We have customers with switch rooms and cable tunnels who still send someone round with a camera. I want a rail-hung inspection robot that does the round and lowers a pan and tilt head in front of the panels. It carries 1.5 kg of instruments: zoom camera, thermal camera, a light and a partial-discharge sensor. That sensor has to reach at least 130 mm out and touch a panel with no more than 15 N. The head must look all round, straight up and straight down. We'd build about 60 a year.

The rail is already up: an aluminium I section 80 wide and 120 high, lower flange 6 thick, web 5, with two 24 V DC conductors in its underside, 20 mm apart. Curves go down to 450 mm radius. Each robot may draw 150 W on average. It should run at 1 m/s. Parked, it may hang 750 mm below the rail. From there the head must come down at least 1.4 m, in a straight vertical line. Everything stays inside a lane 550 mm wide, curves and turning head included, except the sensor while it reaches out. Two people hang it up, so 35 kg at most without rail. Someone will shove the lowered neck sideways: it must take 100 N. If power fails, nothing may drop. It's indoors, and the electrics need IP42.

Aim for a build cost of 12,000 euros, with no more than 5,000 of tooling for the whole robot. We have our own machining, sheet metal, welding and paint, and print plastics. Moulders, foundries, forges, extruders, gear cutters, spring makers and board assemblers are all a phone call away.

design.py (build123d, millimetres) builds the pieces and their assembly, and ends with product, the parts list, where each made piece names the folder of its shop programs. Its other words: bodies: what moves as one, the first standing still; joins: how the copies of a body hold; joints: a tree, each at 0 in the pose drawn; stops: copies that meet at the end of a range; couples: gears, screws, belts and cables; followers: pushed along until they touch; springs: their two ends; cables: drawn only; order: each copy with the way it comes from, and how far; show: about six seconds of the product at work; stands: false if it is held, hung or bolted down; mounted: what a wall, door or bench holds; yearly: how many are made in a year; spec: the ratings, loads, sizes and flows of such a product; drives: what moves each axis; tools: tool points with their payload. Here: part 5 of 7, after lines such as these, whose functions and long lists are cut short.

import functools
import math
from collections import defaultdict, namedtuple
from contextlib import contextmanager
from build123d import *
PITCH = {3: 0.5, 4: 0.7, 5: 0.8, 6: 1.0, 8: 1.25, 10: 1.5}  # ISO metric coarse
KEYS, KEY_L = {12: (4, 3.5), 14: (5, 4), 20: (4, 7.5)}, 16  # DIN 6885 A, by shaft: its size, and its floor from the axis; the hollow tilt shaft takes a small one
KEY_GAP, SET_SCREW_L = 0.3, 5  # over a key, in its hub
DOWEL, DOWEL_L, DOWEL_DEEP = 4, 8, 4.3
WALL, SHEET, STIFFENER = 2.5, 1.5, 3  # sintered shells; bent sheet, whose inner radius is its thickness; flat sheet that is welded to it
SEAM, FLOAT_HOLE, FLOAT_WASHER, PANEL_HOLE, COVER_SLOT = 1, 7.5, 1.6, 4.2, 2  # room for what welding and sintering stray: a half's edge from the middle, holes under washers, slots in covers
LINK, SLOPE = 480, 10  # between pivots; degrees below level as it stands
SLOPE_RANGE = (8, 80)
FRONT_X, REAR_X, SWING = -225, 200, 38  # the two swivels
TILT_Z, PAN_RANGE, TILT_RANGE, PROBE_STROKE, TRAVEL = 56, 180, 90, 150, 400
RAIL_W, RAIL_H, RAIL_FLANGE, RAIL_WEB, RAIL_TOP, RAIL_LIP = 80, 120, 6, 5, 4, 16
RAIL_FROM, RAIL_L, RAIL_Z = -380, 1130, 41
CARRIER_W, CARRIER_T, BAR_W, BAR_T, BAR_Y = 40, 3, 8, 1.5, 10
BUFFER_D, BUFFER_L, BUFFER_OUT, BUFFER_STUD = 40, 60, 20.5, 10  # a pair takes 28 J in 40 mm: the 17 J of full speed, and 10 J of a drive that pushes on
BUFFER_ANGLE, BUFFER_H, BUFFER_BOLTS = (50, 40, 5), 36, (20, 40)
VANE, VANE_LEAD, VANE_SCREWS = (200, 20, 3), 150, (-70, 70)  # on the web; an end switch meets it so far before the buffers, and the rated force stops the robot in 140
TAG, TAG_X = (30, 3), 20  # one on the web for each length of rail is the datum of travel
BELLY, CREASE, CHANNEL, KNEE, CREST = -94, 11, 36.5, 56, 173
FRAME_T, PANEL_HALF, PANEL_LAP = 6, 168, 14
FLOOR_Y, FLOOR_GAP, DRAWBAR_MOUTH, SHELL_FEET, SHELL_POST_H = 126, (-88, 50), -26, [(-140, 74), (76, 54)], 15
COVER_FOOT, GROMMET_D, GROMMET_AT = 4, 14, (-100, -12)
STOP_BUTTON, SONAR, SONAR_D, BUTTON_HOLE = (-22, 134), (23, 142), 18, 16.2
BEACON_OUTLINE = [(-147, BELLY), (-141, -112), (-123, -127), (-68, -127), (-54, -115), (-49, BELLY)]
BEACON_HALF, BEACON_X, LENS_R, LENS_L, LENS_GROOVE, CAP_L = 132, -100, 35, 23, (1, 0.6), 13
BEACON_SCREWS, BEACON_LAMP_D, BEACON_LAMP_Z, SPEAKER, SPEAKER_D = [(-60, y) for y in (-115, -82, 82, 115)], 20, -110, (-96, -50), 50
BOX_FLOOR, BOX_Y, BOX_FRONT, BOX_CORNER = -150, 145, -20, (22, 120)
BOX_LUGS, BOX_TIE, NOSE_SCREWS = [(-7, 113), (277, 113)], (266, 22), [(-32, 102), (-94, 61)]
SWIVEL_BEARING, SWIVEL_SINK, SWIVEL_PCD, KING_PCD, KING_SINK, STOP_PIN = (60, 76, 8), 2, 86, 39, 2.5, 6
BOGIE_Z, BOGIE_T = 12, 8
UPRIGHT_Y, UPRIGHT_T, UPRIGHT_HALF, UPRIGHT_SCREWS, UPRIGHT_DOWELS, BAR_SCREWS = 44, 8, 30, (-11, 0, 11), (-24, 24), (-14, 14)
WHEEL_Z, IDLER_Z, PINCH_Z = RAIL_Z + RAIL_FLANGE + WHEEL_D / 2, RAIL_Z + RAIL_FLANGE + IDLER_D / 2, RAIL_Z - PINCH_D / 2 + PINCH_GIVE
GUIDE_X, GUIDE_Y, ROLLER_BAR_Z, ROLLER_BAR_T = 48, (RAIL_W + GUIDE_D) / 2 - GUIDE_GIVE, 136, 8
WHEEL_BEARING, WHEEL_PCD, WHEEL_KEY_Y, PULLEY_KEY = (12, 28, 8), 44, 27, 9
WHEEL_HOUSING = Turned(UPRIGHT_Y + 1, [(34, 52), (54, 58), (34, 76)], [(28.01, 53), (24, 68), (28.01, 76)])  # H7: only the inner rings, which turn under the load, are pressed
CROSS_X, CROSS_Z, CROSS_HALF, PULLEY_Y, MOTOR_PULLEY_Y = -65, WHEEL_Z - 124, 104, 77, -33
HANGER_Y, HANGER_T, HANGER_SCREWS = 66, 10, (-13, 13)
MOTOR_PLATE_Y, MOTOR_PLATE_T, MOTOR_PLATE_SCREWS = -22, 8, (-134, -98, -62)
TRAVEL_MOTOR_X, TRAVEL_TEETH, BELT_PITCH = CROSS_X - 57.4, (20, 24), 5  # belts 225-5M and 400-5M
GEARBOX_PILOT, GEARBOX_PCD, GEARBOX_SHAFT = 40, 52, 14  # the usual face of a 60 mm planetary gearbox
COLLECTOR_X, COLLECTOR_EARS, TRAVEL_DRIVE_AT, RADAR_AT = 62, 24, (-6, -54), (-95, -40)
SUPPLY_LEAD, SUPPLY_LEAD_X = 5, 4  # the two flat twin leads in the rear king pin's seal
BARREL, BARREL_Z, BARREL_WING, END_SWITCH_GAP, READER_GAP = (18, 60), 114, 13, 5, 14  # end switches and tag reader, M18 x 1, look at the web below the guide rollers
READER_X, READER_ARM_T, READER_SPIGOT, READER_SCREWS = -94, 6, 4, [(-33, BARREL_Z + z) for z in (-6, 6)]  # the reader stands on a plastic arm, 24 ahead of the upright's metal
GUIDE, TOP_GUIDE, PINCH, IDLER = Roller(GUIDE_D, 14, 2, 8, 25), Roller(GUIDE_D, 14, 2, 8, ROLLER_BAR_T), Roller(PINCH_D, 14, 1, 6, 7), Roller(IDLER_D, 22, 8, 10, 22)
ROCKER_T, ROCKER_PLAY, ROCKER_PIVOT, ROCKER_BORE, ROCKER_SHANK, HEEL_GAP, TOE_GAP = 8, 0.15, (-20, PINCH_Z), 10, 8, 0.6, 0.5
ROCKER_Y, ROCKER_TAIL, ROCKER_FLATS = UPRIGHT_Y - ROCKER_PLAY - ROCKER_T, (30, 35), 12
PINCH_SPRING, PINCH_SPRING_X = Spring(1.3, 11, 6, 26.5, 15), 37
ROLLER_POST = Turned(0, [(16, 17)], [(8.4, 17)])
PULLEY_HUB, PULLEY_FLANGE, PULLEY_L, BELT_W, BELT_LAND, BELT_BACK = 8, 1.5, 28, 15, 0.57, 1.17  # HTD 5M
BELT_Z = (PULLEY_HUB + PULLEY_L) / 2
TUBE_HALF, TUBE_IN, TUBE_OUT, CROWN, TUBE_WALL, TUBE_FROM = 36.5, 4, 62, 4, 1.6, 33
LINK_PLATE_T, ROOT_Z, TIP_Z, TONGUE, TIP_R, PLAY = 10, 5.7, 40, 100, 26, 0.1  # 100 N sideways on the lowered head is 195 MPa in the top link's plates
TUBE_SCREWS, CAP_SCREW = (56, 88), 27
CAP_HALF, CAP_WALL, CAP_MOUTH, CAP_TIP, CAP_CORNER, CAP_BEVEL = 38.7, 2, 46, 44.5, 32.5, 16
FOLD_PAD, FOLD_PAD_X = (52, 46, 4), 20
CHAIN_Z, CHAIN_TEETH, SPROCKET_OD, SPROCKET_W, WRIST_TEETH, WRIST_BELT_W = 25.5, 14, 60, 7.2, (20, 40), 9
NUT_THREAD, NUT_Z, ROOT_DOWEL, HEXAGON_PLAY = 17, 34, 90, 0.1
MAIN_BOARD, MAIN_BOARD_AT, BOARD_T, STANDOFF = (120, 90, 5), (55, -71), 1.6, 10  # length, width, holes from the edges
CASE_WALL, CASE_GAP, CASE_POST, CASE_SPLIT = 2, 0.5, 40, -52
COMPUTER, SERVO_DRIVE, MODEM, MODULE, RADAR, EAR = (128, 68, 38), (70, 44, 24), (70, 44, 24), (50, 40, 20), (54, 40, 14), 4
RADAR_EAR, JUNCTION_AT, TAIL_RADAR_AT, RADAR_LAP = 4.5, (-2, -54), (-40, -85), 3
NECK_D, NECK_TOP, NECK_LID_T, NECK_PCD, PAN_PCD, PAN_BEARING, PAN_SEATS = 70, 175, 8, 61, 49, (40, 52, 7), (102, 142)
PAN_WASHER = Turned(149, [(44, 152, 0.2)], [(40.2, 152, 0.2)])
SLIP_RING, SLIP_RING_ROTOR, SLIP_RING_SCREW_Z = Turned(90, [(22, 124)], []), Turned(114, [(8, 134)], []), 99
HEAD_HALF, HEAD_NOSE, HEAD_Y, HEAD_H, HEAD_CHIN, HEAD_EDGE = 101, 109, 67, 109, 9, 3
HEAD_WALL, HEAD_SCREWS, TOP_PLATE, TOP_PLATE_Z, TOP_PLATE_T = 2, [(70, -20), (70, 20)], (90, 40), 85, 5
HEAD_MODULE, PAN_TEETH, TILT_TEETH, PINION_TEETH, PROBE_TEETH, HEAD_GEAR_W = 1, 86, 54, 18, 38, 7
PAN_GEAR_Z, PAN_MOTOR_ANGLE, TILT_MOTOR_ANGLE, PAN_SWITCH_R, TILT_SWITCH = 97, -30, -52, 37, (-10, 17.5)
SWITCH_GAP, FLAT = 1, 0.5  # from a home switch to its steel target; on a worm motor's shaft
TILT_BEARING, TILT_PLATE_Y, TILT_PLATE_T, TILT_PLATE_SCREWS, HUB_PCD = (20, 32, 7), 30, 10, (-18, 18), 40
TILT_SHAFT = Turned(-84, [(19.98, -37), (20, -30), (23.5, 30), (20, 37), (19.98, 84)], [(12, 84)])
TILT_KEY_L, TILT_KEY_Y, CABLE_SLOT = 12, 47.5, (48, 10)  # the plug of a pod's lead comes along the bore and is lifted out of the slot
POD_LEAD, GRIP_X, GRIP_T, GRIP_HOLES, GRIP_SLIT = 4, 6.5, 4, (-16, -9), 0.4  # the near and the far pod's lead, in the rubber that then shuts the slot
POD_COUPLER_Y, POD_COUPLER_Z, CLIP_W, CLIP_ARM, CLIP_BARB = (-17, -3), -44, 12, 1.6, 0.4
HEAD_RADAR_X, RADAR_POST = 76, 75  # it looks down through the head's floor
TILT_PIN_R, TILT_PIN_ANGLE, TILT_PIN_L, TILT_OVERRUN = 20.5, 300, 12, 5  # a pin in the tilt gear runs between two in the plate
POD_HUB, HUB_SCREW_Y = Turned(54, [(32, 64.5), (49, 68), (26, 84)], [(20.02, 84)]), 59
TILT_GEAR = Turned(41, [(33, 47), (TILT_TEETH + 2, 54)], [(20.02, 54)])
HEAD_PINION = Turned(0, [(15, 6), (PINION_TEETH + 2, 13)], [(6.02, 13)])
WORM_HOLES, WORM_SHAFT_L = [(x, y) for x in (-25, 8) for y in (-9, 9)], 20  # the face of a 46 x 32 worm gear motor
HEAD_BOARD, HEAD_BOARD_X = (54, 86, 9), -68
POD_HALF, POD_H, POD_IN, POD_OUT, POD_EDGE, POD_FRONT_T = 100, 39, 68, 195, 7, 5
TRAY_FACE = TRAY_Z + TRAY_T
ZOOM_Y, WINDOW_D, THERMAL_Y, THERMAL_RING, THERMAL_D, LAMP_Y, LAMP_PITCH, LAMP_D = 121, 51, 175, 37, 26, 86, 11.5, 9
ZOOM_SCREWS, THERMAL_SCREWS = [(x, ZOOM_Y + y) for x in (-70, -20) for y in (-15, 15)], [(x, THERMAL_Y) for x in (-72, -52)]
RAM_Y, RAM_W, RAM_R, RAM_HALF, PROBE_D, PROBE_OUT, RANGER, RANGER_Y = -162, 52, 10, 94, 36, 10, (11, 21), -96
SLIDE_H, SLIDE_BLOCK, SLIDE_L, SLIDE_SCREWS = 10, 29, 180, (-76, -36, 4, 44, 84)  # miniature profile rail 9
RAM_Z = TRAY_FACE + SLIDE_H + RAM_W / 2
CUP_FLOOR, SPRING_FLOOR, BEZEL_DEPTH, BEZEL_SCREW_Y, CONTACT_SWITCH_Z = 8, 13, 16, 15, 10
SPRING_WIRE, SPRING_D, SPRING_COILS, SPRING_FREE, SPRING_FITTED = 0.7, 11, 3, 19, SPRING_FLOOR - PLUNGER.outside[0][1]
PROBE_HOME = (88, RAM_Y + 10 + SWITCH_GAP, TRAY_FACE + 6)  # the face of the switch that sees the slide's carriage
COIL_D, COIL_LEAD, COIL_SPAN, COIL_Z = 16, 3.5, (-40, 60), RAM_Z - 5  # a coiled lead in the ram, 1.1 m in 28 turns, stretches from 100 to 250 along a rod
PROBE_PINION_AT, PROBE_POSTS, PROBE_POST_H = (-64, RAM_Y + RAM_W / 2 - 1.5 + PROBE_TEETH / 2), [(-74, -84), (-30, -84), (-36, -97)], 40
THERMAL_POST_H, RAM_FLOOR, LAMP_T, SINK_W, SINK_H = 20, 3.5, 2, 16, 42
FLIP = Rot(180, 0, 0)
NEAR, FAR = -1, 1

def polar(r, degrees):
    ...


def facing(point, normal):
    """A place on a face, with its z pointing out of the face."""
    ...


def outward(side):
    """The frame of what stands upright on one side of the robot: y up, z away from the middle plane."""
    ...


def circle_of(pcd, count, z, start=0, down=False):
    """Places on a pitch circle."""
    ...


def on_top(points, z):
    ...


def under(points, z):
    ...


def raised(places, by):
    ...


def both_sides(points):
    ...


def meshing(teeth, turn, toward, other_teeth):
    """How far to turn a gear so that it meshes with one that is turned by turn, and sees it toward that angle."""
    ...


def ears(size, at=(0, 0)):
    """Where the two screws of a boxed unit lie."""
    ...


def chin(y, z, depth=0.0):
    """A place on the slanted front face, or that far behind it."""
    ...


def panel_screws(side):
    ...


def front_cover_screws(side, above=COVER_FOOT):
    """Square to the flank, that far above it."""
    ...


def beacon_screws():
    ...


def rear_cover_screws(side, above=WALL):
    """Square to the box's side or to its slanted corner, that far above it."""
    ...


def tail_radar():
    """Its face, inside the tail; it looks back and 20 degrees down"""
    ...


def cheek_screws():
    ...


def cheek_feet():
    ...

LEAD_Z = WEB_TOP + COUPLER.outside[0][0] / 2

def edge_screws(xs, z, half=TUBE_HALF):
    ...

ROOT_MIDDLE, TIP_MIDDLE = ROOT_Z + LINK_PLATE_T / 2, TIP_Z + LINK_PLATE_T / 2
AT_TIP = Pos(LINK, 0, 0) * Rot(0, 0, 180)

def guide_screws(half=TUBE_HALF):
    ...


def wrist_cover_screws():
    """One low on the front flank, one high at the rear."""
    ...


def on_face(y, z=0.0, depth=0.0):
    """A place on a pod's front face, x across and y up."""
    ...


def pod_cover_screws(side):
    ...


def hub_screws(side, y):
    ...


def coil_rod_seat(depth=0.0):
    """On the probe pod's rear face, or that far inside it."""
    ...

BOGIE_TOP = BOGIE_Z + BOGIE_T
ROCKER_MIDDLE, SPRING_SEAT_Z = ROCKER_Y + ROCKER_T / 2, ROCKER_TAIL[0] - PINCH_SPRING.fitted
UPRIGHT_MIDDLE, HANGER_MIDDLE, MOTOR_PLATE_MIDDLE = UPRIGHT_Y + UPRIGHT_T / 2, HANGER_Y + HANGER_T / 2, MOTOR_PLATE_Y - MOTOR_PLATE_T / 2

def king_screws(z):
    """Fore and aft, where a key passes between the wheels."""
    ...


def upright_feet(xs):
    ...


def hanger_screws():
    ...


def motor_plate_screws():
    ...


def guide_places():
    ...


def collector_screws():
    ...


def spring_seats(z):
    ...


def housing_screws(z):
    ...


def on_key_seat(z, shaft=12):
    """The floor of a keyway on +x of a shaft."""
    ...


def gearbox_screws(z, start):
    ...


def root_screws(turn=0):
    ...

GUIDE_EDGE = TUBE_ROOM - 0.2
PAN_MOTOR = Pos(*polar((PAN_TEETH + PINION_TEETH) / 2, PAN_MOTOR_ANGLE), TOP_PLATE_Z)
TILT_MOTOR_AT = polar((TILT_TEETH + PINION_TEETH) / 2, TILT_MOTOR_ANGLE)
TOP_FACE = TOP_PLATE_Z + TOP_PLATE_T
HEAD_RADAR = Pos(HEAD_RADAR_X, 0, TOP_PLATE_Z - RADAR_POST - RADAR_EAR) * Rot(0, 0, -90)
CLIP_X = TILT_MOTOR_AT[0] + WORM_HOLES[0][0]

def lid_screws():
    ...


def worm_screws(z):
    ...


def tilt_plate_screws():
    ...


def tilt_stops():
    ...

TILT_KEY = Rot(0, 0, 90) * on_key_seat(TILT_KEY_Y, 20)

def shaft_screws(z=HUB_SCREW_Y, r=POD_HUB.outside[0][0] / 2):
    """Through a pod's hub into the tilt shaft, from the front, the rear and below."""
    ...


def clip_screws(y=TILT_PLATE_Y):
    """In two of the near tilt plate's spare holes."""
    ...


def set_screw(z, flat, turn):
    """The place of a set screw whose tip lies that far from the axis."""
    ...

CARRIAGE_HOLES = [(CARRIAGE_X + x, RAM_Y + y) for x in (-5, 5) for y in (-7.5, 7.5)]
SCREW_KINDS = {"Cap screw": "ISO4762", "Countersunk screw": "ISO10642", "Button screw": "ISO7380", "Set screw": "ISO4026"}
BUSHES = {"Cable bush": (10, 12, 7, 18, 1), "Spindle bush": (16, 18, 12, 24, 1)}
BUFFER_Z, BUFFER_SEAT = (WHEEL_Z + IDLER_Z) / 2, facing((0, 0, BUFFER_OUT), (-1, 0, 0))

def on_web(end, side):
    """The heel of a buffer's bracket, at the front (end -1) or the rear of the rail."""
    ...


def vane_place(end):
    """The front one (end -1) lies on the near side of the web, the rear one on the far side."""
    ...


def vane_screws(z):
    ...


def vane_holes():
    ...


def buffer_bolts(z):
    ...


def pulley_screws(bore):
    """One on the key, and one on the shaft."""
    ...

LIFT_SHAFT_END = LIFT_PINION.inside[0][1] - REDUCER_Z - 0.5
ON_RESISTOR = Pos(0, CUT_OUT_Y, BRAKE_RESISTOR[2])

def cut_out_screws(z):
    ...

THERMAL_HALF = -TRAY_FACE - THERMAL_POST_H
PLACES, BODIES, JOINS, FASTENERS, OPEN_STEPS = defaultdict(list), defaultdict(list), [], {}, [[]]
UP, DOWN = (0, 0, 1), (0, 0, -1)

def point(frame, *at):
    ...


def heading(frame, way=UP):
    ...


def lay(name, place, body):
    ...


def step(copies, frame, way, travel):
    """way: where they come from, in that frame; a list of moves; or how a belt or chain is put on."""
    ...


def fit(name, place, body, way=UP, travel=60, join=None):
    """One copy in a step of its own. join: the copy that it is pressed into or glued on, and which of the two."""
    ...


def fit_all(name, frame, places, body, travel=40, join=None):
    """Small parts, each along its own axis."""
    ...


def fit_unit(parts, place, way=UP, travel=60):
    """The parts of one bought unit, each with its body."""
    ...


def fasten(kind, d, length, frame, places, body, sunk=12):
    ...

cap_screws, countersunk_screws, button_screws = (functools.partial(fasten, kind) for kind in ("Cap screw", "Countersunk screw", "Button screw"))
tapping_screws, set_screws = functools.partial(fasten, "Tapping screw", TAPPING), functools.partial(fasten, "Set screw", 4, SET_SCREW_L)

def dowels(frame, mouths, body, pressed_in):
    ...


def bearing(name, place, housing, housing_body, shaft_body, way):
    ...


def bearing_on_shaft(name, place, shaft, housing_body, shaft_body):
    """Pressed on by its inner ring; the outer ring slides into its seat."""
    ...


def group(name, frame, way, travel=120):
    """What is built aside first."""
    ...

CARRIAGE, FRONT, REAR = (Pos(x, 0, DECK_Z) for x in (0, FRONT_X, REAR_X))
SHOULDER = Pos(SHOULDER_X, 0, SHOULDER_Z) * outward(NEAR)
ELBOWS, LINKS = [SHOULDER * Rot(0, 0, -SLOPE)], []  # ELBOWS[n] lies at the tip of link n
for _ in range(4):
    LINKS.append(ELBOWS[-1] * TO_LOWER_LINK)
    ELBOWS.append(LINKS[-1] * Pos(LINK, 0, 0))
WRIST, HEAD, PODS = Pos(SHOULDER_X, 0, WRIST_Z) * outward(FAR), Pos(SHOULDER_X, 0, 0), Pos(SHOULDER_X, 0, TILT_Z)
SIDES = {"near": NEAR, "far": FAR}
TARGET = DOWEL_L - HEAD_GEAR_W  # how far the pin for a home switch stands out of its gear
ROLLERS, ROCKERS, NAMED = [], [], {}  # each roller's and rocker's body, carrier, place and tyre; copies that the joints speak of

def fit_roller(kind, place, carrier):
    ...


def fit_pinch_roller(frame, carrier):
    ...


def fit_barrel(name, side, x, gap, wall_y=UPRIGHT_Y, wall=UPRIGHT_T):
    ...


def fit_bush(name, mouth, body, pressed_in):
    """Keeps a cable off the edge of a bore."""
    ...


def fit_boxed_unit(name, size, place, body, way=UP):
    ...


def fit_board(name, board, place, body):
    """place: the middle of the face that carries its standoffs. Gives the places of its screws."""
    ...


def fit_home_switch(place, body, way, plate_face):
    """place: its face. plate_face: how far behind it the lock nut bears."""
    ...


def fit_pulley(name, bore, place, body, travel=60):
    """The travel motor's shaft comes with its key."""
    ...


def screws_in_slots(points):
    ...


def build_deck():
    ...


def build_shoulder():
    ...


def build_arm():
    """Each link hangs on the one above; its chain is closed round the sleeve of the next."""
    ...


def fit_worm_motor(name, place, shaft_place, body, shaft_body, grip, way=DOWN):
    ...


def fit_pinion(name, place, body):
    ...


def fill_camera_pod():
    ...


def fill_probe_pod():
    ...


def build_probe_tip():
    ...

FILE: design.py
def build_pod(name, side):
    frame = PODS * outward(side)
    with group(f"{name} pod", frame, UP):
        shell = fit("Camera pod" if side == FAR else "Probe pod", PODS, "pods")
        if side == FAR:
            fit("Zoom window", PODS * on_face(ZOOM_Y, 0, 3.5), "pods", join=(shell, "glue"))
            fit("Thermal window", PODS * on_face(THERMAL_Y, 0, 2), "pods", join=(shell, "glue"))
            fit("Lamp", PODS * on_face(LAMP_Y, 0, POD_FRONT_T), "pods", [(0, 0, -20), (-130, 0, 0)], join=(shell, "glue"))
            fill_camera_pod()
        else:
            fit("Probe home switch", PODS * facing(PROBE_HOME, (0, -1, 0)), "pods", join=(shell, "glue"))
            fill_probe_pod()
            fit("Distance sensor", PODS * on_face(RANGER_Y, RAM_Z, 1), "pods", join=(shell, "glue"))
            fit("Coil rod", PODS * coil_rod_seat(WALL) * FLIP, "pods", UP, 2 * POD_HALF)
            countersunk_screws(3, 8, PODS, [coil_rod_seat()], "pods")
            build_probe_tip()
        fit("Pod hub", frame, "pods", DOWN)
        cap_screws(4, 12, PODS, hub_screws(side, POD_HUB.outside[0][1]), "pods")
        with group(f"{name} pod cover", frame, UP):
            cover = fit(f"{name.title()} pod cover", PODS, "pods")
            fit_all("Threaded insert", PODS, raised(pod_cover_screws(side), -WALL - PLAY), "pods", 20, (cover, "press"))
        countersunk_screws(3, 8, PODS, pod_cover_screws(side), "pods")
    countersunk_screws(4, 10, frame, shaft_screws(), "pods")


def couple_pods():
    """Each pod comes closed and tested, with one lead whose plug passes the tilt shaft."""
    fit("Lead grip", PODS * Plane(origin=(-GRIP_X, 0, 0), x_dir=(0, 1, 0), z_dir=(-1, 0, 0)).location, "pods", UP, 15, ("Tilt shaft-1", "press"))
    with group("coupler clip", PODS, DOWN, 60):
        clip = fit("Coupler clip", PODS, "head")
        fit_all("Threaded insert", PODS, clip_screws(), "head", 20, (clip, "press"))
    cap_screws(3, 10, PODS, clip_screws(TILT_PLATE_Y + TILT_PLATE_T - 5), "head")
    for y in POD_COUPLER_Y:
        fit("Lead coupler", PODS * Pos(CLIP_X, y, POD_COUPLER_Z) * Rot(0, 90, 0), "head", (1, 0, 0), 30, (clip, "snap"))


def build_head():
    far = PODS * outward(FAR)
    with group("head", WRIST, UP):
        shaft = fit("Tilt shaft", far, "pods")
        for side in SIDES.values():
            fit_bush("Cable bush", PODS * outward(side) * Pos(0, 0, -TILT_SHAFT.start), "pods", shaft)
        for name, side in SIDES.items():
            with group(f"{name} tilt plate", PODS * outward(side), UP):
                cheek = fit("Tilt plate", PODS * outward(side), "head")
                bearing("Tilt bearing", PODS * outward(side) * Pos(0, 0, TILT_PLATE_Y), cheek, "head", "pods", DOWN)
        with group("pan drive", HEAD, UP):
            fit("Head plate", HEAD, "head")
            pan = HEAD * PAN_MOTOR * Rot(0, 0, meshing(PAN_TEETH, 0, PAN_MOTOR_ANGLE, PINION_TEETH))
            fit_worm_motor("Pan worm motor", HEAD * PAN_MOTOR * Rot(0, 0, -90), pan, "head", "pan pinion", TOP_PLATE_T)
            NAMED["pan pinion"] = fit_pinion("Head pinion", pan * Pos(0, 0, PAN_GEAR_Z - TOP_PLATE_Z - HEAD_PINION.outside[0][1]), "pan pinion")
        cap_screws(4, 12, HEAD, on_top(tilt_plate_screws(), TOP_FACE), "head")
        with group("neck", HEAD, UP):
            neck = fit("Neck", HEAD, "wrist")
            bearing("Pan bearing", HEAD * Pos(0, 0, PAN_SEATS[0]), neck, "wrist", "head", DOWN)
            fit("Pan spacer", HEAD, "head")
            bearing("Pan bearing", HEAD * Pos(0, 0, PAN_SEATS[1]), neck, "wrist", "head", UP)
            wheel = fit("Pan gear", HEAD * Pos(0, 0, PAN_GEAR_Z), "wrist", DOWN)
            fit("Dowel", HEAD * Pos(-PAN_SWITCH_R, 0, PAN_GEAR_Z - TARGET), "wrist", DOWN, 20, (wheel, "press"))
            countersunk_screws(3, 16, HEAD, circle_of(NECK_PCD, 4, PAN_GEAR_Z, 45, down=True), "wrist")
            with group("pan shaft", HEAD, DOWN, 90):
                shaft = fit("Pan shaft", HEAD, "head")
                fit_unit([("Slip ring", "head"), ("Slip ring rotor", "wrist")], HEAD, DOWN)
                set_screws(HEAD, [set_screw(SLIP_RING_SCREW_Z, SLIP_RING.outside[0][0] / 2, 90)], "head")
            fit("Pan washer", HEAD, "head")
            fit("Pan circlip", HEAD * Pos(0, 0, PAN_WASHER.outside[0][1]), "head", join=(shaft, "snap"))
        cap_screws(4, 10, HEAD, circle_of(PAN_PCD, 4, TOP_PLATE_Z, 45, down=True), "head")
        pan_face, tilt_face = (z - TARGET - SWITCH_GAP for z in (PAN_GEAR_Z, TILT_GEAR.outside[0][1]))
        fit_home_switch(HEAD * Pos(-PAN_SWITCH_R, 0, pan_face), "head", DOWN, pan_face - TOP_PLATE_Z)
        fit_home_switch(far * Pos(*TILT_SWITCH, tilt_face), "head", UP, tilt_face - TILT_PLATE_Y)
        motor = far * Pos(*TILT_MOTOR_AT, TILT_PLATE_Y)
        tilt = motor * Rot(0, 0, meshing(TILT_TEETH, 0, TILT_MOTOR_ANGLE, PINION_TEETH))
        fit_worm_motor("Slow worm motor", motor, tilt, "head", "tilt pinion", TILT_PLATE_T - 5, [(0, 0, -22), (0, -60, 0)])
        fit_all("Tilt stop pin", far, on_top(tilt_stops(), tilt_face + SWITCH_GAP / 2 - TILT_PIN_L), "head", 20, (cheek, "press"))
        fit("Tilt key", far * TILT_KEY, "pods", UP, 10)
        wheel = fit("Tilt gear", far, "pods")
        fit("Tilt stop pin", far * Pos(*polar(TILT_PIN_R, TILT_PIN_ANGLE), TILT_GEAR.start), "pods", UP, 20, (wheel, "press"))
        fit("Dowel", far * Pos(*TILT_SWITCH, tilt_face + SWITCH_GAP), "pods", UP, 20, (wheel, "press"))
        set_screws(far, [set_screw(TILT_GEAR.start + 3, sum(KEYS[20]), 90)], "pods")
        NAMED["tilt pinion"] = fit_pinion("Head pinion", tilt * Pos(0, 0, TILT_GEAR.start - TILT_PLATE_Y), "tilt pinion")
        cap_screws(3, 6, Location(), fit_board("Head board", HEAD_BOARD, HEAD * Pos(HEAD_BOARD_X, 0, TOP_PLATE_Z) * FLIP, "head"), "head")
        fit_all("Radar standoff", HEAD * HEAD_RADAR, under(ears(RADAR), RADAR_EAR + RADAR_POST), "head")
        fit("Obstacle radar", HEAD * HEAD_RADAR, "head", DOWN)
        cap_screws(3, 10, HEAD * HEAD_RADAR, under(ears(RADAR), 0), "head")
        for name, side in SIDES.items():
            build_pod(name, side)
        couple_pods()
        for turn in (0, 180):
            fit("Head shell", HEAD * Rot(0, 0, turn), "head", (1, 0, 0), 120)
            cap_screws(4, 12, HEAD * Rot(0, 0, turn), on_top(HEAD_SCREWS, HEAD_H - 13), "head")
        with group("wrist bracket", HEAD, UP):
            fit("Wrist bracket", WRIST, "wrist")
            fit("Neck lid", HEAD, "wrist", DOWN)
            cap_screws(5, 12, HEAD, lid_screws(), "wrist")
        countersunk_screws(3, 16, HEAD, circle_of(NECK_PCD, 4, NECK_TOP, 45), "wrist")
    cap_screws(5, 12, WRIST, root_screws(-SLOPE), "wrist")
    fit("Wrist cover", WRIST, "wrist")
    button_screws(3, 8, WRIST, wrist_cover_screws(), "wrist")


def close_arm():
    """With the arm let down, so that a key reaches between the links."""
    for n, frame in enumerate(LINKS, 1):
        body = f"link {n}"
        fit("Lead coupler", frame * Pos(LINK / 2, 0, LEAD_Z) * Rot(0, 90, 0), body, (-1, 0, 0), 40)
        with group(f"cover strip of {body}", frame, UP, 40):
            guide = fit("Cable guide", frame, body)
            fit_all("Threaded insert", frame, guide_screws(GUIDE_EDGE - 0.2), body, 20, (guide, "press"))
            fit("Cover strip", frame, body, join=(guide, "glue"))
        countersunk_screws(3, 8, frame, guide_screws(), body)
        cap = fit("Tip cap" if n < 4 else "Wrist cap", frame * AT_TIP, body, (-1, 0, 0), 100)
        countersunk_screws(3, 8, frame * AT_TIP, edge_screws([CAP_SCREW], TIP_MIDDLE, CAP_HALF), body)
        fit("Root cap", frame, body, UP, 80)
        countersunk_screws(3, 8, frame, edge_screws([CAP_SCREW], ROOT_MIDDLE, CAP_HALF), body)
        if n == 1:
            fit("Fold pad", frame * Pos(LINK - FOLD_PAD_X, -CAP_HALF, TUBE_OUT / 2) * Rot(90, 0, 0), body, join=(cap, "glue"))


def stand_upright(frame, body):
    cap_screws(5, 12, frame, under(upright_feet(UPRIGHT_SCREWS), BOGIE_Z + 5), body)

def fit_wheel_belt(name, side):
    """The belt is laid round both pulleys on the bench, and the three slide on to the shafts together.

    The far wheel is driven through a slip hub. In a curve that gives at 100 N, before a tyre does at 150, so the near wheel rolls true for the encoder.
    """
    frame = FRONT * outward(side) * Pos(0, 0, PULLEY_Y)
    lower, upper = frame * Pos(-CROSS_X * side, CROSS_Z), frame * Pos(0, WHEEL_Z)
    pulleys = {"cross shaft": lower * Rot(0, 0, 90 + 90 * side), f"{name} wheel": upper}
    for body, place in pulleys.items():
        fit("Key", place * on_key_seat(PULLEY_KEY), body, UP, 20)
    with group(f"{name} wheel belt", frame, UP, 40):
        NAMED[name, "pulleys"] = [lay(kind, place, body) for kind, (body, place) in zip(("Slip pulley" if side == FAR else "Pulley", "Pulley"), pulleys.items())]
        hub = [lay("Slip hub", pulleys["cross shaft"], "cross shaft")] if side == FAR else []
        step(hub + NAMED[name, "pulleys"], frame, UP, 40)
        rise = math.degrees(math.atan2(WHEEL_Z - CROSS_Z, CROSS_X * side))
        NAMED[name, "belt"] = fit("Wheel belt", lower * Pos(0, 0, BELT_Z) * Rot(0, 0, rise), "front bogie", "wound")
    for body, place in pulleys.items():
        fasten("Set screw", 5, SET_SCREW_L, place, pulley_screws(12), body)


def build_front_bogie():
    body, cross = "front bogie", FRONT * Pos(CROSS_X, 0, CROSS_Z)
    with group(body, FRONT, [(0, 0, 14), (-260, 0, 0)]):
        base = NAMED[body] = fit("Front bogie plate", FRONT, body)
        dowels(FRONT, on_top(upright_feet(UPRIGHT_DOWELS), BOGIE_TOP), body, base)
        fit_all("Pinch spring", FRONT, spring_seats(SPRING_SEAT_Z), body)
        for name, side in SIDES.items():
            frame, wheel = FRONT * outward(side), f"{name} wheel"
            axle = frame * Pos(0, WHEEL_Z, 0)
            with group(f"{name} drive upright", FRONT, UP):
                fit("Drive upright", frame, body)
                fit("Wheel housing", axle, body)
                cap_screws(4, 12, frame, housing_screws(WHEEL_HOUSING.outside[1][1]), body)
                with group(f"{name} wheel shaft", frame, DOWN):
                    shaft = fit("Wheel shaft", axle, wheel)
                    bearing_on_shaft("Wheel bearing", axle * Pos(0, 0, WHEEL_HOUSING.start), shaft, body, wheel)
                bearing_on_shaft("Wheel bearing", axle * Pos(0, 0, WHEEL_HOUSING.inside[1][1]), shaft, body, wheel)
                fit("Key", axle * on_key_seat(WHEEL_KEY_Y), wheel, UP, 20)
                NAMED[wheel] = fit("Drive wheel", axle, wheel, DOWN)
                fit("Wheel washer", axle * Pos(0, 0, 15), wheel, DOWN)
                cap_screws(5, 10, axle, under([(0, 0)], 15), wheel)
                fit("Pulley shim", axle * Pos(0, 0, PULLEY_Y - 1), wheel)
                fit_pinch_roller(frame, body)
                fit_barrel("End switch", side, GUIDE_X, END_SWITCH_GAP)
                if side == NEAR:
                    fit("Reader arm", frame, body)
                    cap_screws(3, 12, frame, on_top(READER_SCREWS, UPRIGHT_Y + UPRIGHT_T + READER_ARM_T), body)
                    fit_barrel("RFID reader", side, READER_X, READER_GAP, UPRIGHT_Y + UPRIGHT_T, READER_ARM_T)
                bar = FRONT * Rot(0, 0, 90 - 90 * side)
                fit("Roller bar", bar, body)
                countersunk_screws(5, 16, bar, on_top([(x, UPRIGHT_MIDDLE) for x in BAR_SCREWS], ROLLER_BAR_Z + ROLLER_BAR_T), body)
                for x in (-GUIDE_X, GUIDE_X):
                    fit_roller("Top guide roller", bar * Pos(x, GUIDE_Y, ROLLER_BAR_Z + ROLLER_BAR_T) * Rot(0, 0, -90), body)
        stand_upright(FRONT, body)
        near = FRONT * outward(NEAR)
        with group("cross shaft", FRONT, DOWN):
            fit("Cross shaft", cross * outward(NEAR), "cross shaft")
            NAMED["cross pulley"] = fit_pulley("Pulley", 12, cross * outward(NEAR) * Pos(0, 0, -MOTOR_PULLEY_Y), "cross shaft", 100)
            fit("Motor belt", near * Pos(TRAVEL_MOTOR_X, CROSS_Z, BELT_Z - MOTOR_PULLEY_Y), body, "threaded")  # over the free end of the shaft, before the hangers
            for name, side in SIDES.items():
                frame = cross * outward(side)
                with group(f"{name} hanger", frame, UP):
                    hanger = fit("Hanger", frame, body)
                    ring = bearing("Wheel bearing", frame * Pos(0, 0, HANGER_Y + HANGER_T - WHEEL_BEARING[2]), hanger, body, "cross shaft", UP)
                JOINS.append([ring, "Cross shaft-1", "glue"])  # retaining compound
                fit("Pulley shim", frame * Pos(0, 0, PULLEY_Y - 1), "cross shaft")
        screws_in_slots(hanger_screws())
        motor = near * Pos(TRAVEL_MOTOR_X, CROSS_Z, -MOTOR_PLATE_Y) * Rot(0, 0, 180)
        with group("travel drive", FRONT, [(0, PULLEY_L, 0), (-220, 0, 0)]):  # its pulley slides endwise into the slack belt
            fit("Motor plate", near, body)
            fit_unit([("Travel motor", body), ("Travel motor shaft", "travel shaft")], motor, DOWN)
            cap_screws(5, 16, motor, gearbox_screws(MOTOR_PLATE_T, 45), body)
            NAMED["motor pulley"] = fit_pulley("Motor pulley", GEARBOX_SHAFT, motor * Pos(0, 0, MOTOR_PLATE_Y - MOTOR_PULLEY_Y), "travel shaft")
        screws_in_slots(motor_plate_screws())
        for name, side in SIDES.items():
            fit_wheel_belt(name, side)
        fit_boxed_unit("Servo drive", SERVO_DRIVE, near * Pos(*TRAVEL_DRIVE_AT, -MOTOR_PLATE_Y) * FLIP, body, (0, 1, 0))
        fit_boxed_unit("Sensor junction box", MODULE, near * Pos(*JUNCTION_AT, MOTOR_PLATE_T - MOTOR_PLATE_Y), body, (0, -1, 0))
    cap_screws(4, 16, FRONT, king_screws(BOGIE_TOP), body)


def build_rear_bogie():
    body = "rear bogie"
    with group(body, REAR, UP):
        base = NAMED[body] = fit("Rear bogie plate", REAR, body)
        dowels(REAR, on_top(upright_feet(UPRIGHT_DOWELS), BOGIE_TOP), body, base)
        fit_all("Pinch spring", REAR, spring_seats(SPRING_SEAT_Z), body)
        for x, y in guide_places():
            fit("Roller post", REAR * Pos(x, y, BOGIE_TOP), body)
            fit_roller("Guide roller", REAR * Pos(x, y, BOGIE_TOP + ROLLER_POST.outside[0][1]), body)
        for x in (-COLLECTOR_X, COLLECTOR_X):
            place = REAR * Pos(x, 0, BOGIE_TOP)
            step([lay("Collector", place, body)] + [lay("Collector brush", place * Pos(0, BAR_Y * side, 0), body) for side in (NEAR, FAR)], place, UP, 60)
        cap_screws(4, 12, REAR, on_top(collector_screws(), BOGIE_TOP + 4), body)
        for name, side in SIDES.items():
            frame = REAR * outward(side)
            with group(f"{name} idler upright", REAR, UP):
                fit("Idler upright", frame, body)
                fit_roller("Idler", frame * Pos(0, IDLER_Z, UPRIGHT_Y) * FLIP, body)
                fit("Idler nut", frame * Pos(0, IDLER_Z, UPRIGHT_Y + UPRIGHT_T), body, UP, 20)
                fit_pinch_roller(frame, body)
        stand_upright(REAR, body)
    cap_screws(4, 16, REAR, king_screws(BOGIE_TOP), body)


def floating_screws(frame, places, body):
    """Tightened last, when both halves are lined up."""
    fit_all("Shell washer", frame, places, body, 12)
    button_screws(4, 10, frame, raised(places, FLOAT_WASHER), body)


def weld_rear_half(name, side):
    """TIG, as the front halves."""
    tray = fit(f"{name.title()} rear tray", CARRIAGE, "chassis")
    fit(f"{name.title()} tunnel wall", CARRIAGE, "chassis", (0, side, 0), 130, join=(tray, "weld"))
    if side == NEAR:
        with group("rear tie", CARRIAGE, (0, 1, 0), 60):
            tie = fit("Rear tie", CARRIAGE, "chassis", join=(tray, "weld"))
            fit_all("Clinch nut M4", CARRIAGE, on_top([BOX_TIE], BOX_FLOOR + SHEET + STIFFENER), "chassis", 20, (tie, "press"))
        radar = CARRIAGE * tail_radar()
        fit_all("Clinch nut M3", radar, under(ears(RADAR), -SHEET), "chassis", 20, (tray, "press"))
    with group(f"{name} rear side", CARRIAGE, (0, side, 0), 60):
        wall = fit(f"{name.title()} rear side", CARRIAGE, "chassis", (0, side, 0), join=(tray, "weld"))
        fit_all("Clinch nut M3", CARRIAGE, [at * FLIP for at in rear_cover_screws(side, -SHEET)], "chassis", 30, (wall, "press"))
    fit("Rear top", CARRIAGE * Pos(0, 0, SHEET / 2) * Rot(90 - 90 * side, 0, 0), "chassis", (0, 0, side), join=(wall, "weld"))


def close_rear_box():
    for name, side in SIDES.items():
        with group(f"{name} rear half", CARRIAGE, (0, side, 0), 180):
            weld_rear_half(name, side)
            if side == NEAR:
                fit("Obstacle radar", CARRIAGE * tail_radar(), "chassis")
                cap_screws(3, 10, CARRIAGE * tail_radar(), on_top(ears(RADAR), RADAR_EAR), "chassis")
    floating_screws(CARRIAGE, on_top(both_sides(BOX_LUGS), SHEET) + under([BOX_TIE], BOX_FLOOR), "chassis")
    for name, side in SIDES.items():
        fit(f"{name.title()} rear cover", CARRIAGE, "chassis", (0, side, 0))
        cap_screws(3, 8, CARRIAGE, rear_cover_screws(side), "chassis")
        cheek = REAR * Rot(0, 0, 90 - 90 * side)
        fit("Rear cheek", cheek, "rear bogie", (0, 1, 0))
        cap_screws(4, 10, cheek, cheek_feet(), "rear bogie")
        fit("Cheek cover", cheek, "rear bogie", (0, 1, 0))
        tapping_screws(13, cheek, cheek_screws(), "rear bogie")


def weld_front_half(name, side):
    """TIG, stitched from inside and ground flush outside."""
    body, cheek = "front bogie", FRONT * Rot(0, 0, 90 - 90 * side)
    band = fit(f"{name.title()} cheek band", FRONT, body)
    floor = fit("Channel floor", FRONT * Pos(0, 0, CHANNEL - SHEET / 2) * Rot(90 - 90 * side, 0, 0), body, (0, -1, 0), 140, join=(band, "weld"))
    wall = fit("Cheek wall", cheek, body, (0, -1, 0), 140, join=(band, "weld"))
    JOINS.append([wall, floor, "weld"])
    hood = fit("Arch hood", cheek, body, (0, 1, 0), 140, join=(wall, "weld"))
    fit("Arch wall", cheek, body, (0, 1, 0), 140, join=(hood, "weld"))
    with group(f"{name} cheek frame", cheek, (0, 1, 0), 40):
        frame = fit("Cheek frame", cheek, body, join=(band, "weld"))
        fit_all("Clinch nut M4", cheek, [at * FLIP for at in front_cover_screws(FAR, -STIFFENER)], body, 20, (frame, "press"))
    tub = fit(f"{name.title()} front tub", FRONT, body, DOWN, join=(band, "weld"))
    fit_all("Clinch nut M3", FRONT, on_top([(x, y) for x, y in BEACON_SCREWS if y * side > 0], BELLY + SHEET), body, 20, (tub, "press"))
    return tub


def close_front_section():
    body = "front bogie"
    fit_all("Shell standoff", FRONT, on_top(both_sides(SHELL_FEET), BOGIE_TOP), body, 12)
    for name, side in SIDES.items():
        with group(f"{name} front half", FRONT, (0, side, 0), 260):
            tub = weld_front_half(name, side)
            sonar = FRONT * Pos(SONAR[0], SONAR[1] * side, BELLY) * FLIP
            fit("Ultrasonic sensor", sonar, body)
            fit("Sensor nut", sonar * Pos(0, 0, -SHEET) * FLIP, body, UP, 45)
            if side == FAR:
                button = NAMED["stop button"] = FRONT * Pos(*STOP_BUTTON, BELLY) * FLIP
                fit_unit([("Stop button", body), ("Stop button head", "stop button")], button)
                fit("Stop button nut", button * Pos(0, 0, -SHEET) * FLIP, body, UP, 20)
                fit("Stop button contacts", button, body, DOWN, 20)
            else:
                fit("Grommet", FRONT * Pos(*GROMMET_AT, BELLY), body, DOWN, 20, join=(tub, "snap"))
                with group("front panel", FRONT, (0, 1, 0), 260):
                    panel = fit("Front panel", FRONT, body)
                    fit_all("Threaded insert", FRONT, raised(panel_screws(NEAR) + panel_screws(FAR), -SHEET), body, 20, (panel, "press"))
                    radar = FRONT * chin(*RADAR_AT, FRAME_T + 11) * FLIP
                    fit("Obstacle radar", radar, body)
                    tapping_screws(13, radar, on_top(ears(RADAR), RADAR_EAR), body)
        button_screws(3, 8, FRONT, panel_screws(side), body)
    floating_screws(FRONT, on_top(both_sides(SHELL_FEET), CHANNEL), body)
    with group("beacon", FRONT, [(0, 0, -3), (0, -340, 0)]):
        housing = fit("Beacon housing", FRONT, body)
        fit("Loudspeaker", FRONT * Pos(*SPEAKER, BEACON_OUTLINE[2][1] + WALL), body, join=(housing, "glue"))
        for side in SIDES.values():
            end = FRONT * Pos(BEACON_X, BEACON_HALF * side, BELLY) * outward(side)
            fit("Beacon lamp", end * Pos(0, BEACON_LAMP_Z - BELLY, 0), body, join=(housing, "glue"))
            lens = fit("Beacon lens", end, body, join=(housing, "glue"))
            fit("Beacon cap", end * Pos(0, 0, LENS_L), body, join=(lens, "glue"))
    cap_screws(3, 8, FRONT, beacon_screws(), body, sunk=40)
    for name, side in SIDES.items():
        fit(f"{name.title()} front cover", FRONT, body, (0, side, 0))
        cap_screws(4, 10, FRONT, front_cover_screws(side), body)


def bolt_buffers(end):
    for name, side in SIDES.items():
        frame = CARRIAGE * on_web(end, side)
        with group(f"{name} {'rear' if end > 0 else 'front'} buffer", frame, UP, 60):
            fit("Buffer bracket", frame, "rail")
            fit("End buffer", frame * BUFFER_SEAT, "rail")
    cap_screws(6, 25, CARRIAGE * on_web(end, NEAR), buffer_bolts(BUFFER_ANGLE[2]), "rail")
    fit_all("Buffer nut", CARRIAGE * on_web(end, FAR), buffer_bolts(BUFFER_ANGLE[2]), "rail")


def run_onto_rail():
    with group("rail", CARRIAGE, (-1, 0, 0), RAIL_L + 100):
        step([lay("Rail", CARRIAGE, "rail"), lay("Conductor carrier", CARRIAGE, "rail")] + [lay("Conductor", CARRIAGE * Pos(0, BAR_Y * side, 0), "rail") for side in (NEAR, FAR)], CARRIAGE, UP, 60)
        fit("Rail tag", CARRIAGE * facing((TAG_X, -RAIL_WEB / 2, BARREL_Z), (0, NEAR, 0)), "rail", join=("Rail-1", "glue"))
        for end in (-1, 1):
            fit("End vane", CARRIAGE * vane_place(end), "rail")
            countersunk_screws(4, 8, CARRIAGE * vane_place(end), vane_screws(VANE[2]), "rail")
        bolt_buffers(-1)
    bolt_buffers(1)


BODIES["rail"] = []  # it stands still, so it comes first
for stage in (build_deck, build_shoulder, build_front_bogie, build_rear_bogie, build_arm, close_arm, build_head, close_rear_box, close_front_section, run_onto_rail):
    stage()


# ================================================================ Parts list

AL6061, AL7075, AL5052, ALLOY_STEEL = "aluminium 6061-T6", "aluminium 7075-T6", "aluminium 5052-H32", "alloy steel 42CrMo4"
GREY, BLUE, DARK, BLACKENED = "#8a8a8a paint", "#8fbdec paint", "#2b2b2d paint", "blackened steel"
MADE = {
    ("PA12", GREY): "Front panel, Beacon housing, Nose, Rear cheek, Root cap, Tip cap, Wrist cap, Wrist cover, Head shell, Camera pod, Probe pod, Probe bezel, Probe ram",
    ("PA12", BLUE): "Far front cover, Near front cover, Far rear cover, Near rear cover, Cheek cover, Far pod cover, Near pod cover",
    ("PA12", "#ececec paint"): "Beacon cap",
    ("PA12", "white plastic"): "Cable guide, Coupler clip",
    ("PA12", "black plastic"): "Board case, Board lid, Reader arm",
    ("resin", "#1b2a6b plastic"): "Beacon lens",
    ("rubber", "dark grey rubber"): "Fold pad, Lead grip",
    ("aluminium 6063-T6", GREY): "Link tube",
    (AL6061, "#6e6e6e paint"): "Neck, Neck lid",
    (AL6061, "black anodised aluminium"): "Deck, Swivel housing, Swivel spacer, Front bogie plate, Rear bogie plate, Drive upright, Idler upright, Roller bar, Roller post, Wheel housing, Hanger, Motor plate, "
    "Inner shoulder plate, Reducer plate, Gear plate, Wrist bracket, Head plate, Tilt plate, Pod hub",
    (AL7075, "black anodised aluminium"): "King pin, Root plate, Tip plate, Shoulder sleeve, Wrist sleeve, Tie rod, Belt turnbuckle, Anchor pulley, Bearing spacer, Belt washer, Pan shaft, Pan spacer, Pan washer, Pan gear, Tilt shaft, Tilt gear, Probe rack",
    (AL5052, GREY): "Far cheek band, Near cheek band, Cheek wall, Arch hood, Arch wall, Cheek frame, Channel floor, Far front tub, Near front tub, "
    "Near rear tray, Far rear tray, Near rear side, Far rear side, Rear top, Near tunnel wall, Far tunnel wall, Rear tie, Cover strip",
    (AL5052, "aluminium"): "Camera tray, Probe tray, Probe motor plate",
    (AL6061, "aluminium"): "Lamp heat sink, Buffer bracket, Coil rod",
    ("mild steel S235", "zinc steel"): "End vane",
    ("brass C360", "brass"): "Head pinion, Probe pinion, Pinch rocker, Thrust collar",
    ("steel C45", BLACKENED): "Wheel shaft, Cross shaft, Counter spacer, Pillar, Elbow sleeve, Anchor sprocket, Anchor nut, Rocker pin, Probe plunger",
    ("spring steel", "steel"): "Probe spring, Pinch spring",
    (ALLOY_STEEL, BLACKENED): "Elbow spindle, Wrist spindle, Counter shaft, Arm sector, Counter sector, Right-hand anchor, Left-hand anchor",
    ("case-hardening steel 16MnCr5", BLACKENED): "Lift pinion, Reverse pinion",
    ("FR4", "green plastic"): "Main board, Head board",
}
PIECES = {name: {"folder": name.lower().replace(" ", "_").replace("-", "_"), "material": material, "finish": finish} for (material, finish), names in MADE.items() for name in names.split(", ")}
for name in ("Far front cover", "Near front cover", "Far rear cover", "Near rear cover"):
    PIECES[name]["inside"] = DARK
for name, (kind, d, length) in FASTENERS.items():
    lock = "nylon patch" if d == 3 or kind == "Set screw" else "thread lock"  # these touch ABS cases, which a liquid lock would crack
    PIECES[name] = {"bought": f"TAPPING {d}x{length}" if kind == "Tapping screw" else f"{SCREW_KINDS[kind]} M{d}x{length} with {lock}", "finish": BLACKENED}


def thread(male, d, place, depth, pitch=None):
    return {"male": male, "d": d, "pitch": pitch or PITCH[d], "from": point(place, 0, 0, 0), "to": point(place, 0, 0, -depth)}


def tapped_holes(d, places, depth):
    return [thread(False, d, at, depth) for at in places]


def buy(name, sold_as, grams, material, finish, threads=(), **more):
    PIECES[name] = {"bought": sold_as, "grams": grams, "material": material, "finish": finish, **({"threads": list(threads)} if threads else {}), **more}


STANDARD = {"Dowel": f"ISO2338 {DOWEL}x{DOWEL_L}", "Slot washer": "ISO7089 M5", "Rocker washer": "ISO7089 M6", "Buffer nut": "ISO4032 M6", "Tilt stop pin": f"ISO2338 {DOWEL}x{TILT_PIN_L}", "Plunger clip": "DIN6799 7", "Switch nut": "ISO4035 M5x0.5",
            "Rocker nut": "ISO7040 M6", "Idler nut": "ISO7040 M10", "Clinch nut M3": "CLINCH M3", "Clinch nut M4": "CLINCH M4",
            "Threaded insert": "INSERT M3x4"}
for name, sold_as in STANDARD.items():
    PIECES[name] = {"bought": sold_as}
for name, number in {"Lift": 6805, "Wheel": 6001, "Pinion": 6901, "Counter": 6903, "Tilt": 6804}.items():
    PIECES[f"{name} bearing inner ring"], PIECES[f"{name} bearing outer ring"] = {"bought": f"BEARING {number}"}, {"bought": f"BEARING {number}"}
for name, sold_as, grams in (("Shoulder", "50 x 65 x 7, radial, 6.1 kN", 52), ("Pan", "40 x 52 x 7, radial, 3.4 kN", 32)):
    for ring in ("inner", "outer"):
        buy(f"{name} bearing {ring} ring", f"thin section bearing {sold_as}", grams / 2, "bearing steel", "ground steel")

for ring in ("inner", "outer"):
    buy(f"Elbow bearing {ring} ring", "double-row angular contact ball bearing 3805-2RS, 25 x 37 x 10, static 5.6 kN", 17, "bearing steel", "ground steel")
    buy(f"Needle bearing {ring} ring", "drawn cup needle bearing HK3016-2RS with inner ring, 25 x 37 x 16, static 18 kN", 28, "bearing steel", "ground steel")
for ring, grams in (("inner", 28), ("outer", 62)):
    buy(f"Swivel bearing {ring} ring", "thin section crossed roller bearing RA6008, 60 x 76 x 8, sealed, static 8.4 kN and 283 N m", grams, "bearing steel", "ground steel")

RAIL_SET = "inspection robot rail, I 80 x 120, with two conductors"
buy("Rail", RAIL_SET, 3.75 * RAIL_L, "aluminium", "aluminium", tapped_holes(4, vane_holes(), RAIL_WEB))
buy("Conductor carrier", RAIL_SET, 146, "PVC", "grey plastic")
buy("Conductor", RAIL_SET, 120, "copper", "copper")
buy("End buffer", f"cellular polyurethane buffer {BUFFER_D} x {BUFFER_L}, 40 mm stroke, 14 J, on a steel plate with an M6 stud", 60, "polyurethane", "black plastic", [thread(True, 6, Location(), BUFFER_STUD)])
buy("Drive wheel", "drive wheel 80 x 22, polyurethane 92 A on an aluminium hub, bore 12 with keyway", 160, "polyurethane on aluminium", "#3a3a3a plastic")
for kind, roller, grams, shore, shank in (("Guide roller", GUIDE, 46, 75, 0), ("Top guide roller", TOP_GUIDE, 40, 75, 0), ("Pinch roller", PINCH, 18, 92, 0), ("Idler", IDLER, 114, 92, UPRIGHT_T - 2)):
    sold_as = f"stud track roller {roller.d} x {roller.width}, M{roller.thread} x {roller.stud}, polyurethane {shore} A on sealed ball bearings"
    buy(f"{kind} stud", sold_as, 0.3 * grams, "steel", BLACKENED, [thread(True, roller.thread, Pos(0, 0, -shank), roller.stud - shank)])
    buy(f"{kind} tyre", sold_as, 0.7 * grams, "polyurethane rubber", "#3a3a3a plastic")
for name, teeth, bore, flanges, grams in (("Pulley", TRAVEL_TEETH[1], 12, "two flanges", 59), ("Motor pulley", TRAVEL_TEETH[0], GEARBOX_SHAFT, "one flange", 35)):
    buy(name, f"timing pulley HTD 5M, {teeth} teeth, 15 mm belt, bore {bore}, keyway, {flanges}", grams, "aluminium 6061", "aluminium", tapped_holes(5, pulley_screws(bore), SET_SCREW_L))
SLIP_CLUTCH = f"friction slip hub 38, bore 12, keyway, set to 4 N m, with a timing pulley HTD 5M, {TRAVEL_TEETH[1]} teeth, 15 mm belt"
buy("Slip hub", SLIP_CLUTCH, 160, "steel", "zinc steel", tapped_holes(5, pulley_screws(12), SET_SCREW_L))
buy("Slip pulley", SLIP_CLUTCH, 29, "aluminium 6061", "aluminium")
for name, length in (("Motor belt", 225), ("Wheel belt", 400)):
    buy(name, f"timing belt HTD 5M, 5 mm pitch, {BELT_W} wide, endless, {length} long", round(0.0034 * length * BELT_W), "rubber", "black rubber", flexible=True)
buy("Wrist belt", f"two lengths of open timing belt HTD 5M, {WRIST_BELT_W} wide, with crimped clevis ends", 60, "rubber", "black rubber", flexible=True)
buy("Lift chain", "matched pair of roller chains 08B-1, simplex, high-strength, 22 kN, of 17 pitches with a press-fit connecting link at each end, greased", 300, "steel", "steel")
buy("Key", f"parallel key DIN6885 A 4 x 4 x {KEY_L}, steel C45", 1.9, "steel C45", "steel")
buy("Tilt key", f"parallel key DIN6885 A 4 x 4 x {TILT_KEY_L}, steel C45", 1.4, "steel C45", "steel")
buy("Stop pin", f"hardened dowel pin {STOP_PIN} m6 x {BOGIE_TOP}, steel, ISO 8734", 4.44, "hardened steel, 60 HRC", "ground steel")
buy("Lead coupler", "keyed push-pull plug and free socket, size 0, 9.5 across, 12 contacts of 1.5 A", 18, "brass", "steel")
buy("Coiled lead", f"coiled cable, polyurethane, 6 x 0.08 mm2, screened, coil {COIL_D} x 100, stretches to 350", 18, "polyurethane rubber", "black rubber")
for (name, size), grams in zip(BUSHES.items(), (0.56, 1.22)):
    buy(name, "flanged plain bush {} x {} x {}, flange {}, plastic".format(*size), grams, "filled pa6 with solid lubricant", "dark grey plastic")
buy("Wheel washer", "large or penny washer ISO7093 M5, 15 x 1, zinc steel", 1.2, "steel", "zinc steel")
buy("Shell washer", "heavy washer DIN 7349 M4, 12 x 1.6, zinc steel", 1.2, "steel", "zinc steel")
buy("Pinion washer", "large or penny washer ISO7093 M6, 18 x 1.6, zinc steel", 2.8, "steel", "zinc steel")
buy("Wrist washer", "small washer ISO7092 M16, 28 x 2.5, zinc steel", 7.6, "steel", "zinc steel")
buy("Pulley shim", "shim ring 12 x 16 x 1, steel", 0.7, "steel", "steel")
buy("Counter shim", "shim ring 17 x 21 x 2, steel", 1.8, "steel", "steel")
buy("Spindle nut", "slotted nut KM3, M17x1, with thread lock", 12, "steel", BLACKENED, [thread(False, NUT_THREAD, Pos(0, 0, 5), 5, 1)])
buy("Pan circlip", "shaft circlip DIN 471 40 x 1.75, groove 37.5 x 1.85", 6, "spring steel", BLACKENED)
buy("Grommet", f"rubber grommet for a {GROMMET_D} mm hole, bore 10", 1, "rubber", "black rubber")
buy("King pin seal", f"split rubber EPDM sealing grommet for a 28 mm bore and two flat leads of {SUPPLY_LEAD} by {2 * SUPPLY_LEAD} mm", 7, "rubber EPDM", "black rubber")
buy("King pin plug", "rubber EPDM blanking plug for a 28 mm bore", 7, "rubber EPDM", "black rubber")
for name, d, length in (("Board standoff", 3, STANDOFF), ("Case standoff", 3, CASE_POST), ("Camera standoff", 3, THERMAL_POST_H), ("Shell standoff", 4, SHELL_POST_H)):
    buy(name, f"brass standoff M{d}, {length} long, with a 6 mm stud", round(0.024 * d**2 * length, 1), "brass", "brass", [thread(True, d, Location(), 6), thread(False, d, Pos(0, 0, length), 2 * d)])
buy("Motor standoff", f"brass standoff M3, {PROBE_POST_H} long, tapped at both ends", 8, "brass", "brass", tapped_holes(3, [FLIP, Pos(0, 0, PROBE_POST_H)], 6))
buy("Radar standoff", f"aluminium standoff M3, {RADAR_POST} long, with a 6 mm stud", 5.3, "aluminium", "aluminium", [thread(True, 3, Location(), 6), thread(False, 3, Pos(0, 0, RADAR_POST), 6)])

TRAVEL_MOTOR = "servo gear motor 24 V 150 W, 4.5 N m at 300 rpm out of its planetary gearbox, 60 mm, with encoder and spring brake"
LIFT_MOTOR = "servo gear motor 24 V 100 W, 50 N m at 12 rpm out of its planetary gearbox, 60 mm, with absolute encoder and a spring brake of 0.38 N m on the motor"
for name, sold_as, grams in (("Travel motor", TRAVEL_MOTOR, 1900), ("Lift motor", LIFT_MOTOR, 1850)):
    buy(name, sold_as, grams, "aluminium and steel", DARK, tapped_holes(5, gearbox_screws(0, 45), 13))
buy("Travel motor shaft", TRAVEL_MOTOR, 90, "steel", "steel")
buy("Lift motor shaft", LIFT_MOTOR, 90, "steel", "steel", tapped_holes(6, [Pos(0, 0, LIFT_SHAFT_END)], 17))
for name, rating in (("Pan worm motor", "30 rpm, 0.5 N m"), ("Slow worm motor", "10 rpm, 1 N m")):
    sold_as = f"worm gear motor 24 V {rating}, 46 x 32, with encoder, shaft 6 x {WORM_SHAFT_L}"
    buy(name, sold_as, 160, "zinc and steel", "zinc steel", tapped_holes(3, worm_screws(0), 8))
    buy(f"{name} shaft", sold_as, 8, "steel", "steel")
SLIDE = f"profile rail and carriage miniature 9, standard, {SLIDE_L} long, 1.86 kN"
buy("Slide rail", SLIDE, 68, "bearing steel", "ground steel")
buy("Slide carriage", SLIDE, 16, "bearing steel", "ground steel", tapped_holes(3, on_top(CARRIAGE_HOLES, TRAY_FACE + SLIDE_H), 3))

buy("Computer", "fanless box computer 24 V 12 W, with four Ethernet ports", 420, "aluminium", DARK)
buy("Servo drive", "servo drive 24 V, 10 A, 20 A peak, CANopen, with two-channel safe torque off and a brake output on its own supply", 130, "aluminium", DARK)
buy("Power-line modem", "DC power-line modem 24 V 3 W, 100 Mbit/s, with a 30 A line filter", 150, "ABS", "black plastic")
buy("Air sensor", "air sensor 24 V 1 W for SF6, ozone, temperature and humidity, RS-485", 45, "ABS", "black plastic")
buy("Sensor junction box", "sensor junction box 24 V, 8 ports", 40, "PBT", "black plastic")

BARREL_THREAD = [thread(True, BARREL[0], Pos(0, 0, BARREL[1]), BARREL[1], 1)]
buy("RFID reader", "RFID reader 24 V 1 W, 13.56 MHz, RS-485, M18x1, 25 mm range", 35, "PBT", "black plastic", BARREL_THREAD)
buy("End switch", "inductive proximity switch 24 V, M18x1, 8 mm range, PNP, normally closed", 30, "PBT", "black plastic", BARREL_THREAD)
buy("Rail tag", f"self-adhesive RFID tag for metal, 13.56 MHz, {TAG[0]} x {TAG[1]}", 3, "PA6", "black plastic")
buy("Obstacle radar", "obstacle radar 24 V 2 W, 60 GHz, CAN", 45, "ABS", "black plastic")
buy("Ultrasonic sensor", "ultrasonic sensor 24 V 0.5 W, M18x1", 25, "PBT", "#4a4a4a plastic", [thread(True, SONAR_D, Location(), 40, 1)])
buy("Sensor nut", "hex lock nut M18x1, 22 across flats, 4 high", 2, "PA6", "black plastic", [thread(False, SONAR_D, Pos(0, 0, 4), 4, 1)])
buy("Home switch", "inductive proximity switch 24 V, M5x0.5, PNP", 3, "stainless steel", "steel", [thread(True, 5, Location(), 25, 0.5)])
for name, output in (("Contact switch", "closed"), ("Probe home switch", "open")):
    buy(name, f"inductive proximity switch 12 V, 5 mm plain barrel, 1.5 mm range, PNP, normally {output}", 3, "stainless steel", "steel")
for name, grams in (("Slip ring", 24), ("Slip ring rotor", 6)):
    buy(name, "capsule slip ring 22 mm, 12 ways of 2 A, four of them for 100 Mbit/s Ethernet", grams, "ABS", "black plastic")
buy("Ethernet switch", "Ethernet switch module 12 V 0.5 W, three ports of 100 Mbit/s", 20, "ABS", "black plastic")
buy("Brake resistor", "aluminium-housed braking resistor 4.7 ohm, 500 J a pulse", 35, "aluminium", "aluminium", tapped_holes(3, [ON_RESISTOR * at for at in cut_out_screws(0)], 6))
buy("Thermal cut-out", "bimetal thermal cut-out, 16 mm disc, opens at 85 C, manual reset, 10 A at 30 V DC", 5, "bakelite", "black plastic")
buy("Beacon lamp", "LED signal lamp 24 V 1 W, 20 mm", 10, "PC", "white plastic")
buy("Loudspeaker", "loudspeaker 50 mm, 8 ohm, 2 W", 35, "steel", "black plastic")
COLLECTOR = "twin current collector 24 V 25 A, with sprung copper-graphite brushes"
buy("Collector", COLLECTOR, 30, "PA6", "black plastic")
buy("Collector brush", COLLECTOR, 12, "copper graphite", "copper")
STOP = "latching emergency stop button, 16 mm body, 30 mm mushroom, 2 NC, 5 A"
buy("Stop button", STOP, 5, "pa6", "black plastic", [thread(True, 16, Pos(0, 0, -0.5), 9, 1)])
buy("Stop button head", STOP, 6, "pa6", "red plastic")
buy("Stop button nut", STOP, 1.5, "pa6", "grey plastic", [thread(False, 16, Pos(0, 0, 4), 4, 1)])
buy("Stop button contacts", STOP, 5, "pa6", "grey plastic")
buy("Zoom camera", "30x zoom network camera block 12 V 4 W", 290, "aluminium and glass", "black plastic", tapped_holes(3, under(ZOOM_SCREWS, TRAY_FACE), 6))
buy("Thermal core", "thermal network camera core 12 V 1.5 W, 384 x 288, Ethernet", 45, "aluminium", "black plastic", tapped_holes(3, under(THERMAL_SCREWS, -THERMAL_HALF), 7))
buy("Lamp", "LED module 24 V 3 W, three white lenses", 8, "aluminium and PC", "white plastic")
buy("Zoom window", f"coated glass window {WINDOW_D} x 2", 10, "glass", "#3b4046 plastic")
buy("Thermal window", "germanium window 20 x 1.5", 2.5, "germanium", "#55585c plastic")
buy("Discharge sensor", "transient earth voltage and ultrasonic partial discharge sensor, 36 mm, 12 V", 25, "ABS", "#707070 plastic")
buy("Distance sensor", "time-of-flight distance sensor 3.3 V", 4, "PC", "#3b4046 plastic")


# ================================================================ Joints and drives

JOINTS, COUPLES, FOLLOWERS = [], [], []
ALONG = [1, 0, 0]


def hinge(name, on, moves, frame, limits=None, sign=1):
    JOINTS.append({"name": name, "type": "hinge", "on": on, "moves": moves, "at": point(frame, 0, 0, 0), "axis": heading(frame, (0, 0, sign)), **({"range": list(limits)} if limits else {})})


def slide(name, on, moves, frame, way, stroke, **more):
    JOINTS.append({"name": name, "type": "slide", "on": on, "moves": moves, "at": point(frame, 0, 0, 0), "axis": heading(frame, way), "range": [0, stroke], **more})


def couple(follows, drive, between, **how):
    COUPLES.append({"follows": follows, "drive": drive, "between": list(between), **how})


slide("travel", "rail", "front bogie", FRONT * Pos(0, 0, RAIL_Z), ALONG, TRAVEL)  # of which one straight length is drawn
hinge("front swivel", "front bogie", "chassis", FRONT, (-SWING, SWING))  # both swivels turn only together, in a curve of the rail
hinge("rear swivel", "chassis", "rear bogie", REAR, (-SWING, SWING))
SPRINGS = [{"copy": "Probe spring-1", "from": ["ram", point(PODS, SPRING_FLOOR - POD_HALF, RAM_Y, RAM_Z)], "to": ["plunger", point(PODS, SPRING_FLOOR - SPRING_FITTED - POD_HALF, RAM_Y, RAM_Z)]},
           {"copy": "Coiled lead-1", "from": ["pods", point(PODS, COIL_SPAN[1], RAM_Y, COIL_Z)], "to": ["ram", point(PODS, COIL_SPAN[0], RAM_Y, COIL_Z)]}]
for n, (body, carrier, frame, tyre) in enumerate(ROCKERS, 1):
    hinge(body, carrier, body, frame * Pos(*ROCKER_PIVOT, ROCKER_MIDDLE), (-2, 2))
    FOLLOWERS.append({"joint": body, "between": [tyre, "Rail-1"], "toward": 1})
    SPRINGS.append({"copy": f"Pinch spring-{n}", "from": [carrier, point(frame, PINCH_SPRING_X, SPRING_SEAT_Z, ROCKER_MIDDLE)], "to": [body, point(frame, PINCH_SPRING_X, ROCKER_TAIL[0], ROCKER_MIDDLE)]})
for body, carrier, place, tyre in ROLLERS:
    hinge(body, carrier, body, place)
    couple(body, "travel", (tyre, "Rail-1"), friction=True)
for name, side in SIDES.items():
    hinge(f"{name} wheel", "front bogie", f"{name} wheel", FRONT * outward(side) * Pos(0, WHEEL_Z, UPRIGHT_MIDDLE), sign=side)
hinge("cross shaft", "front bogie", "cross shaft", FRONT * Pos(CROSS_X, 0, CROSS_Z) * outward(FAR))
hinge("travel shaft", "front bogie", "travel shaft", FRONT * Pos(TRAVEL_MOTOR_X, MOTOR_PLATE_Y, CROSS_Z) * outward(FAR))
couple("near wheel", "travel", (NAMED["near wheel"], "Rail-1"), friction=True)
couple("cross shaft", "near wheel", NAMED["near", "pulleys"], belt=NAMED["near", "belt"])
couple("far wheel", "cross shaft", NAMED["far", "pulleys"][::-1], belt=NAMED["far", "belt"])
couple("travel shaft", "cross shaft", (NAMED["motor pulley"], NAMED["cross pulley"]), belt="Motor belt-1")

hinge("shoulder", "chassis", "link 1", SHOULDER, [slope - SLOPE for slope in SLOPE_RANGE])
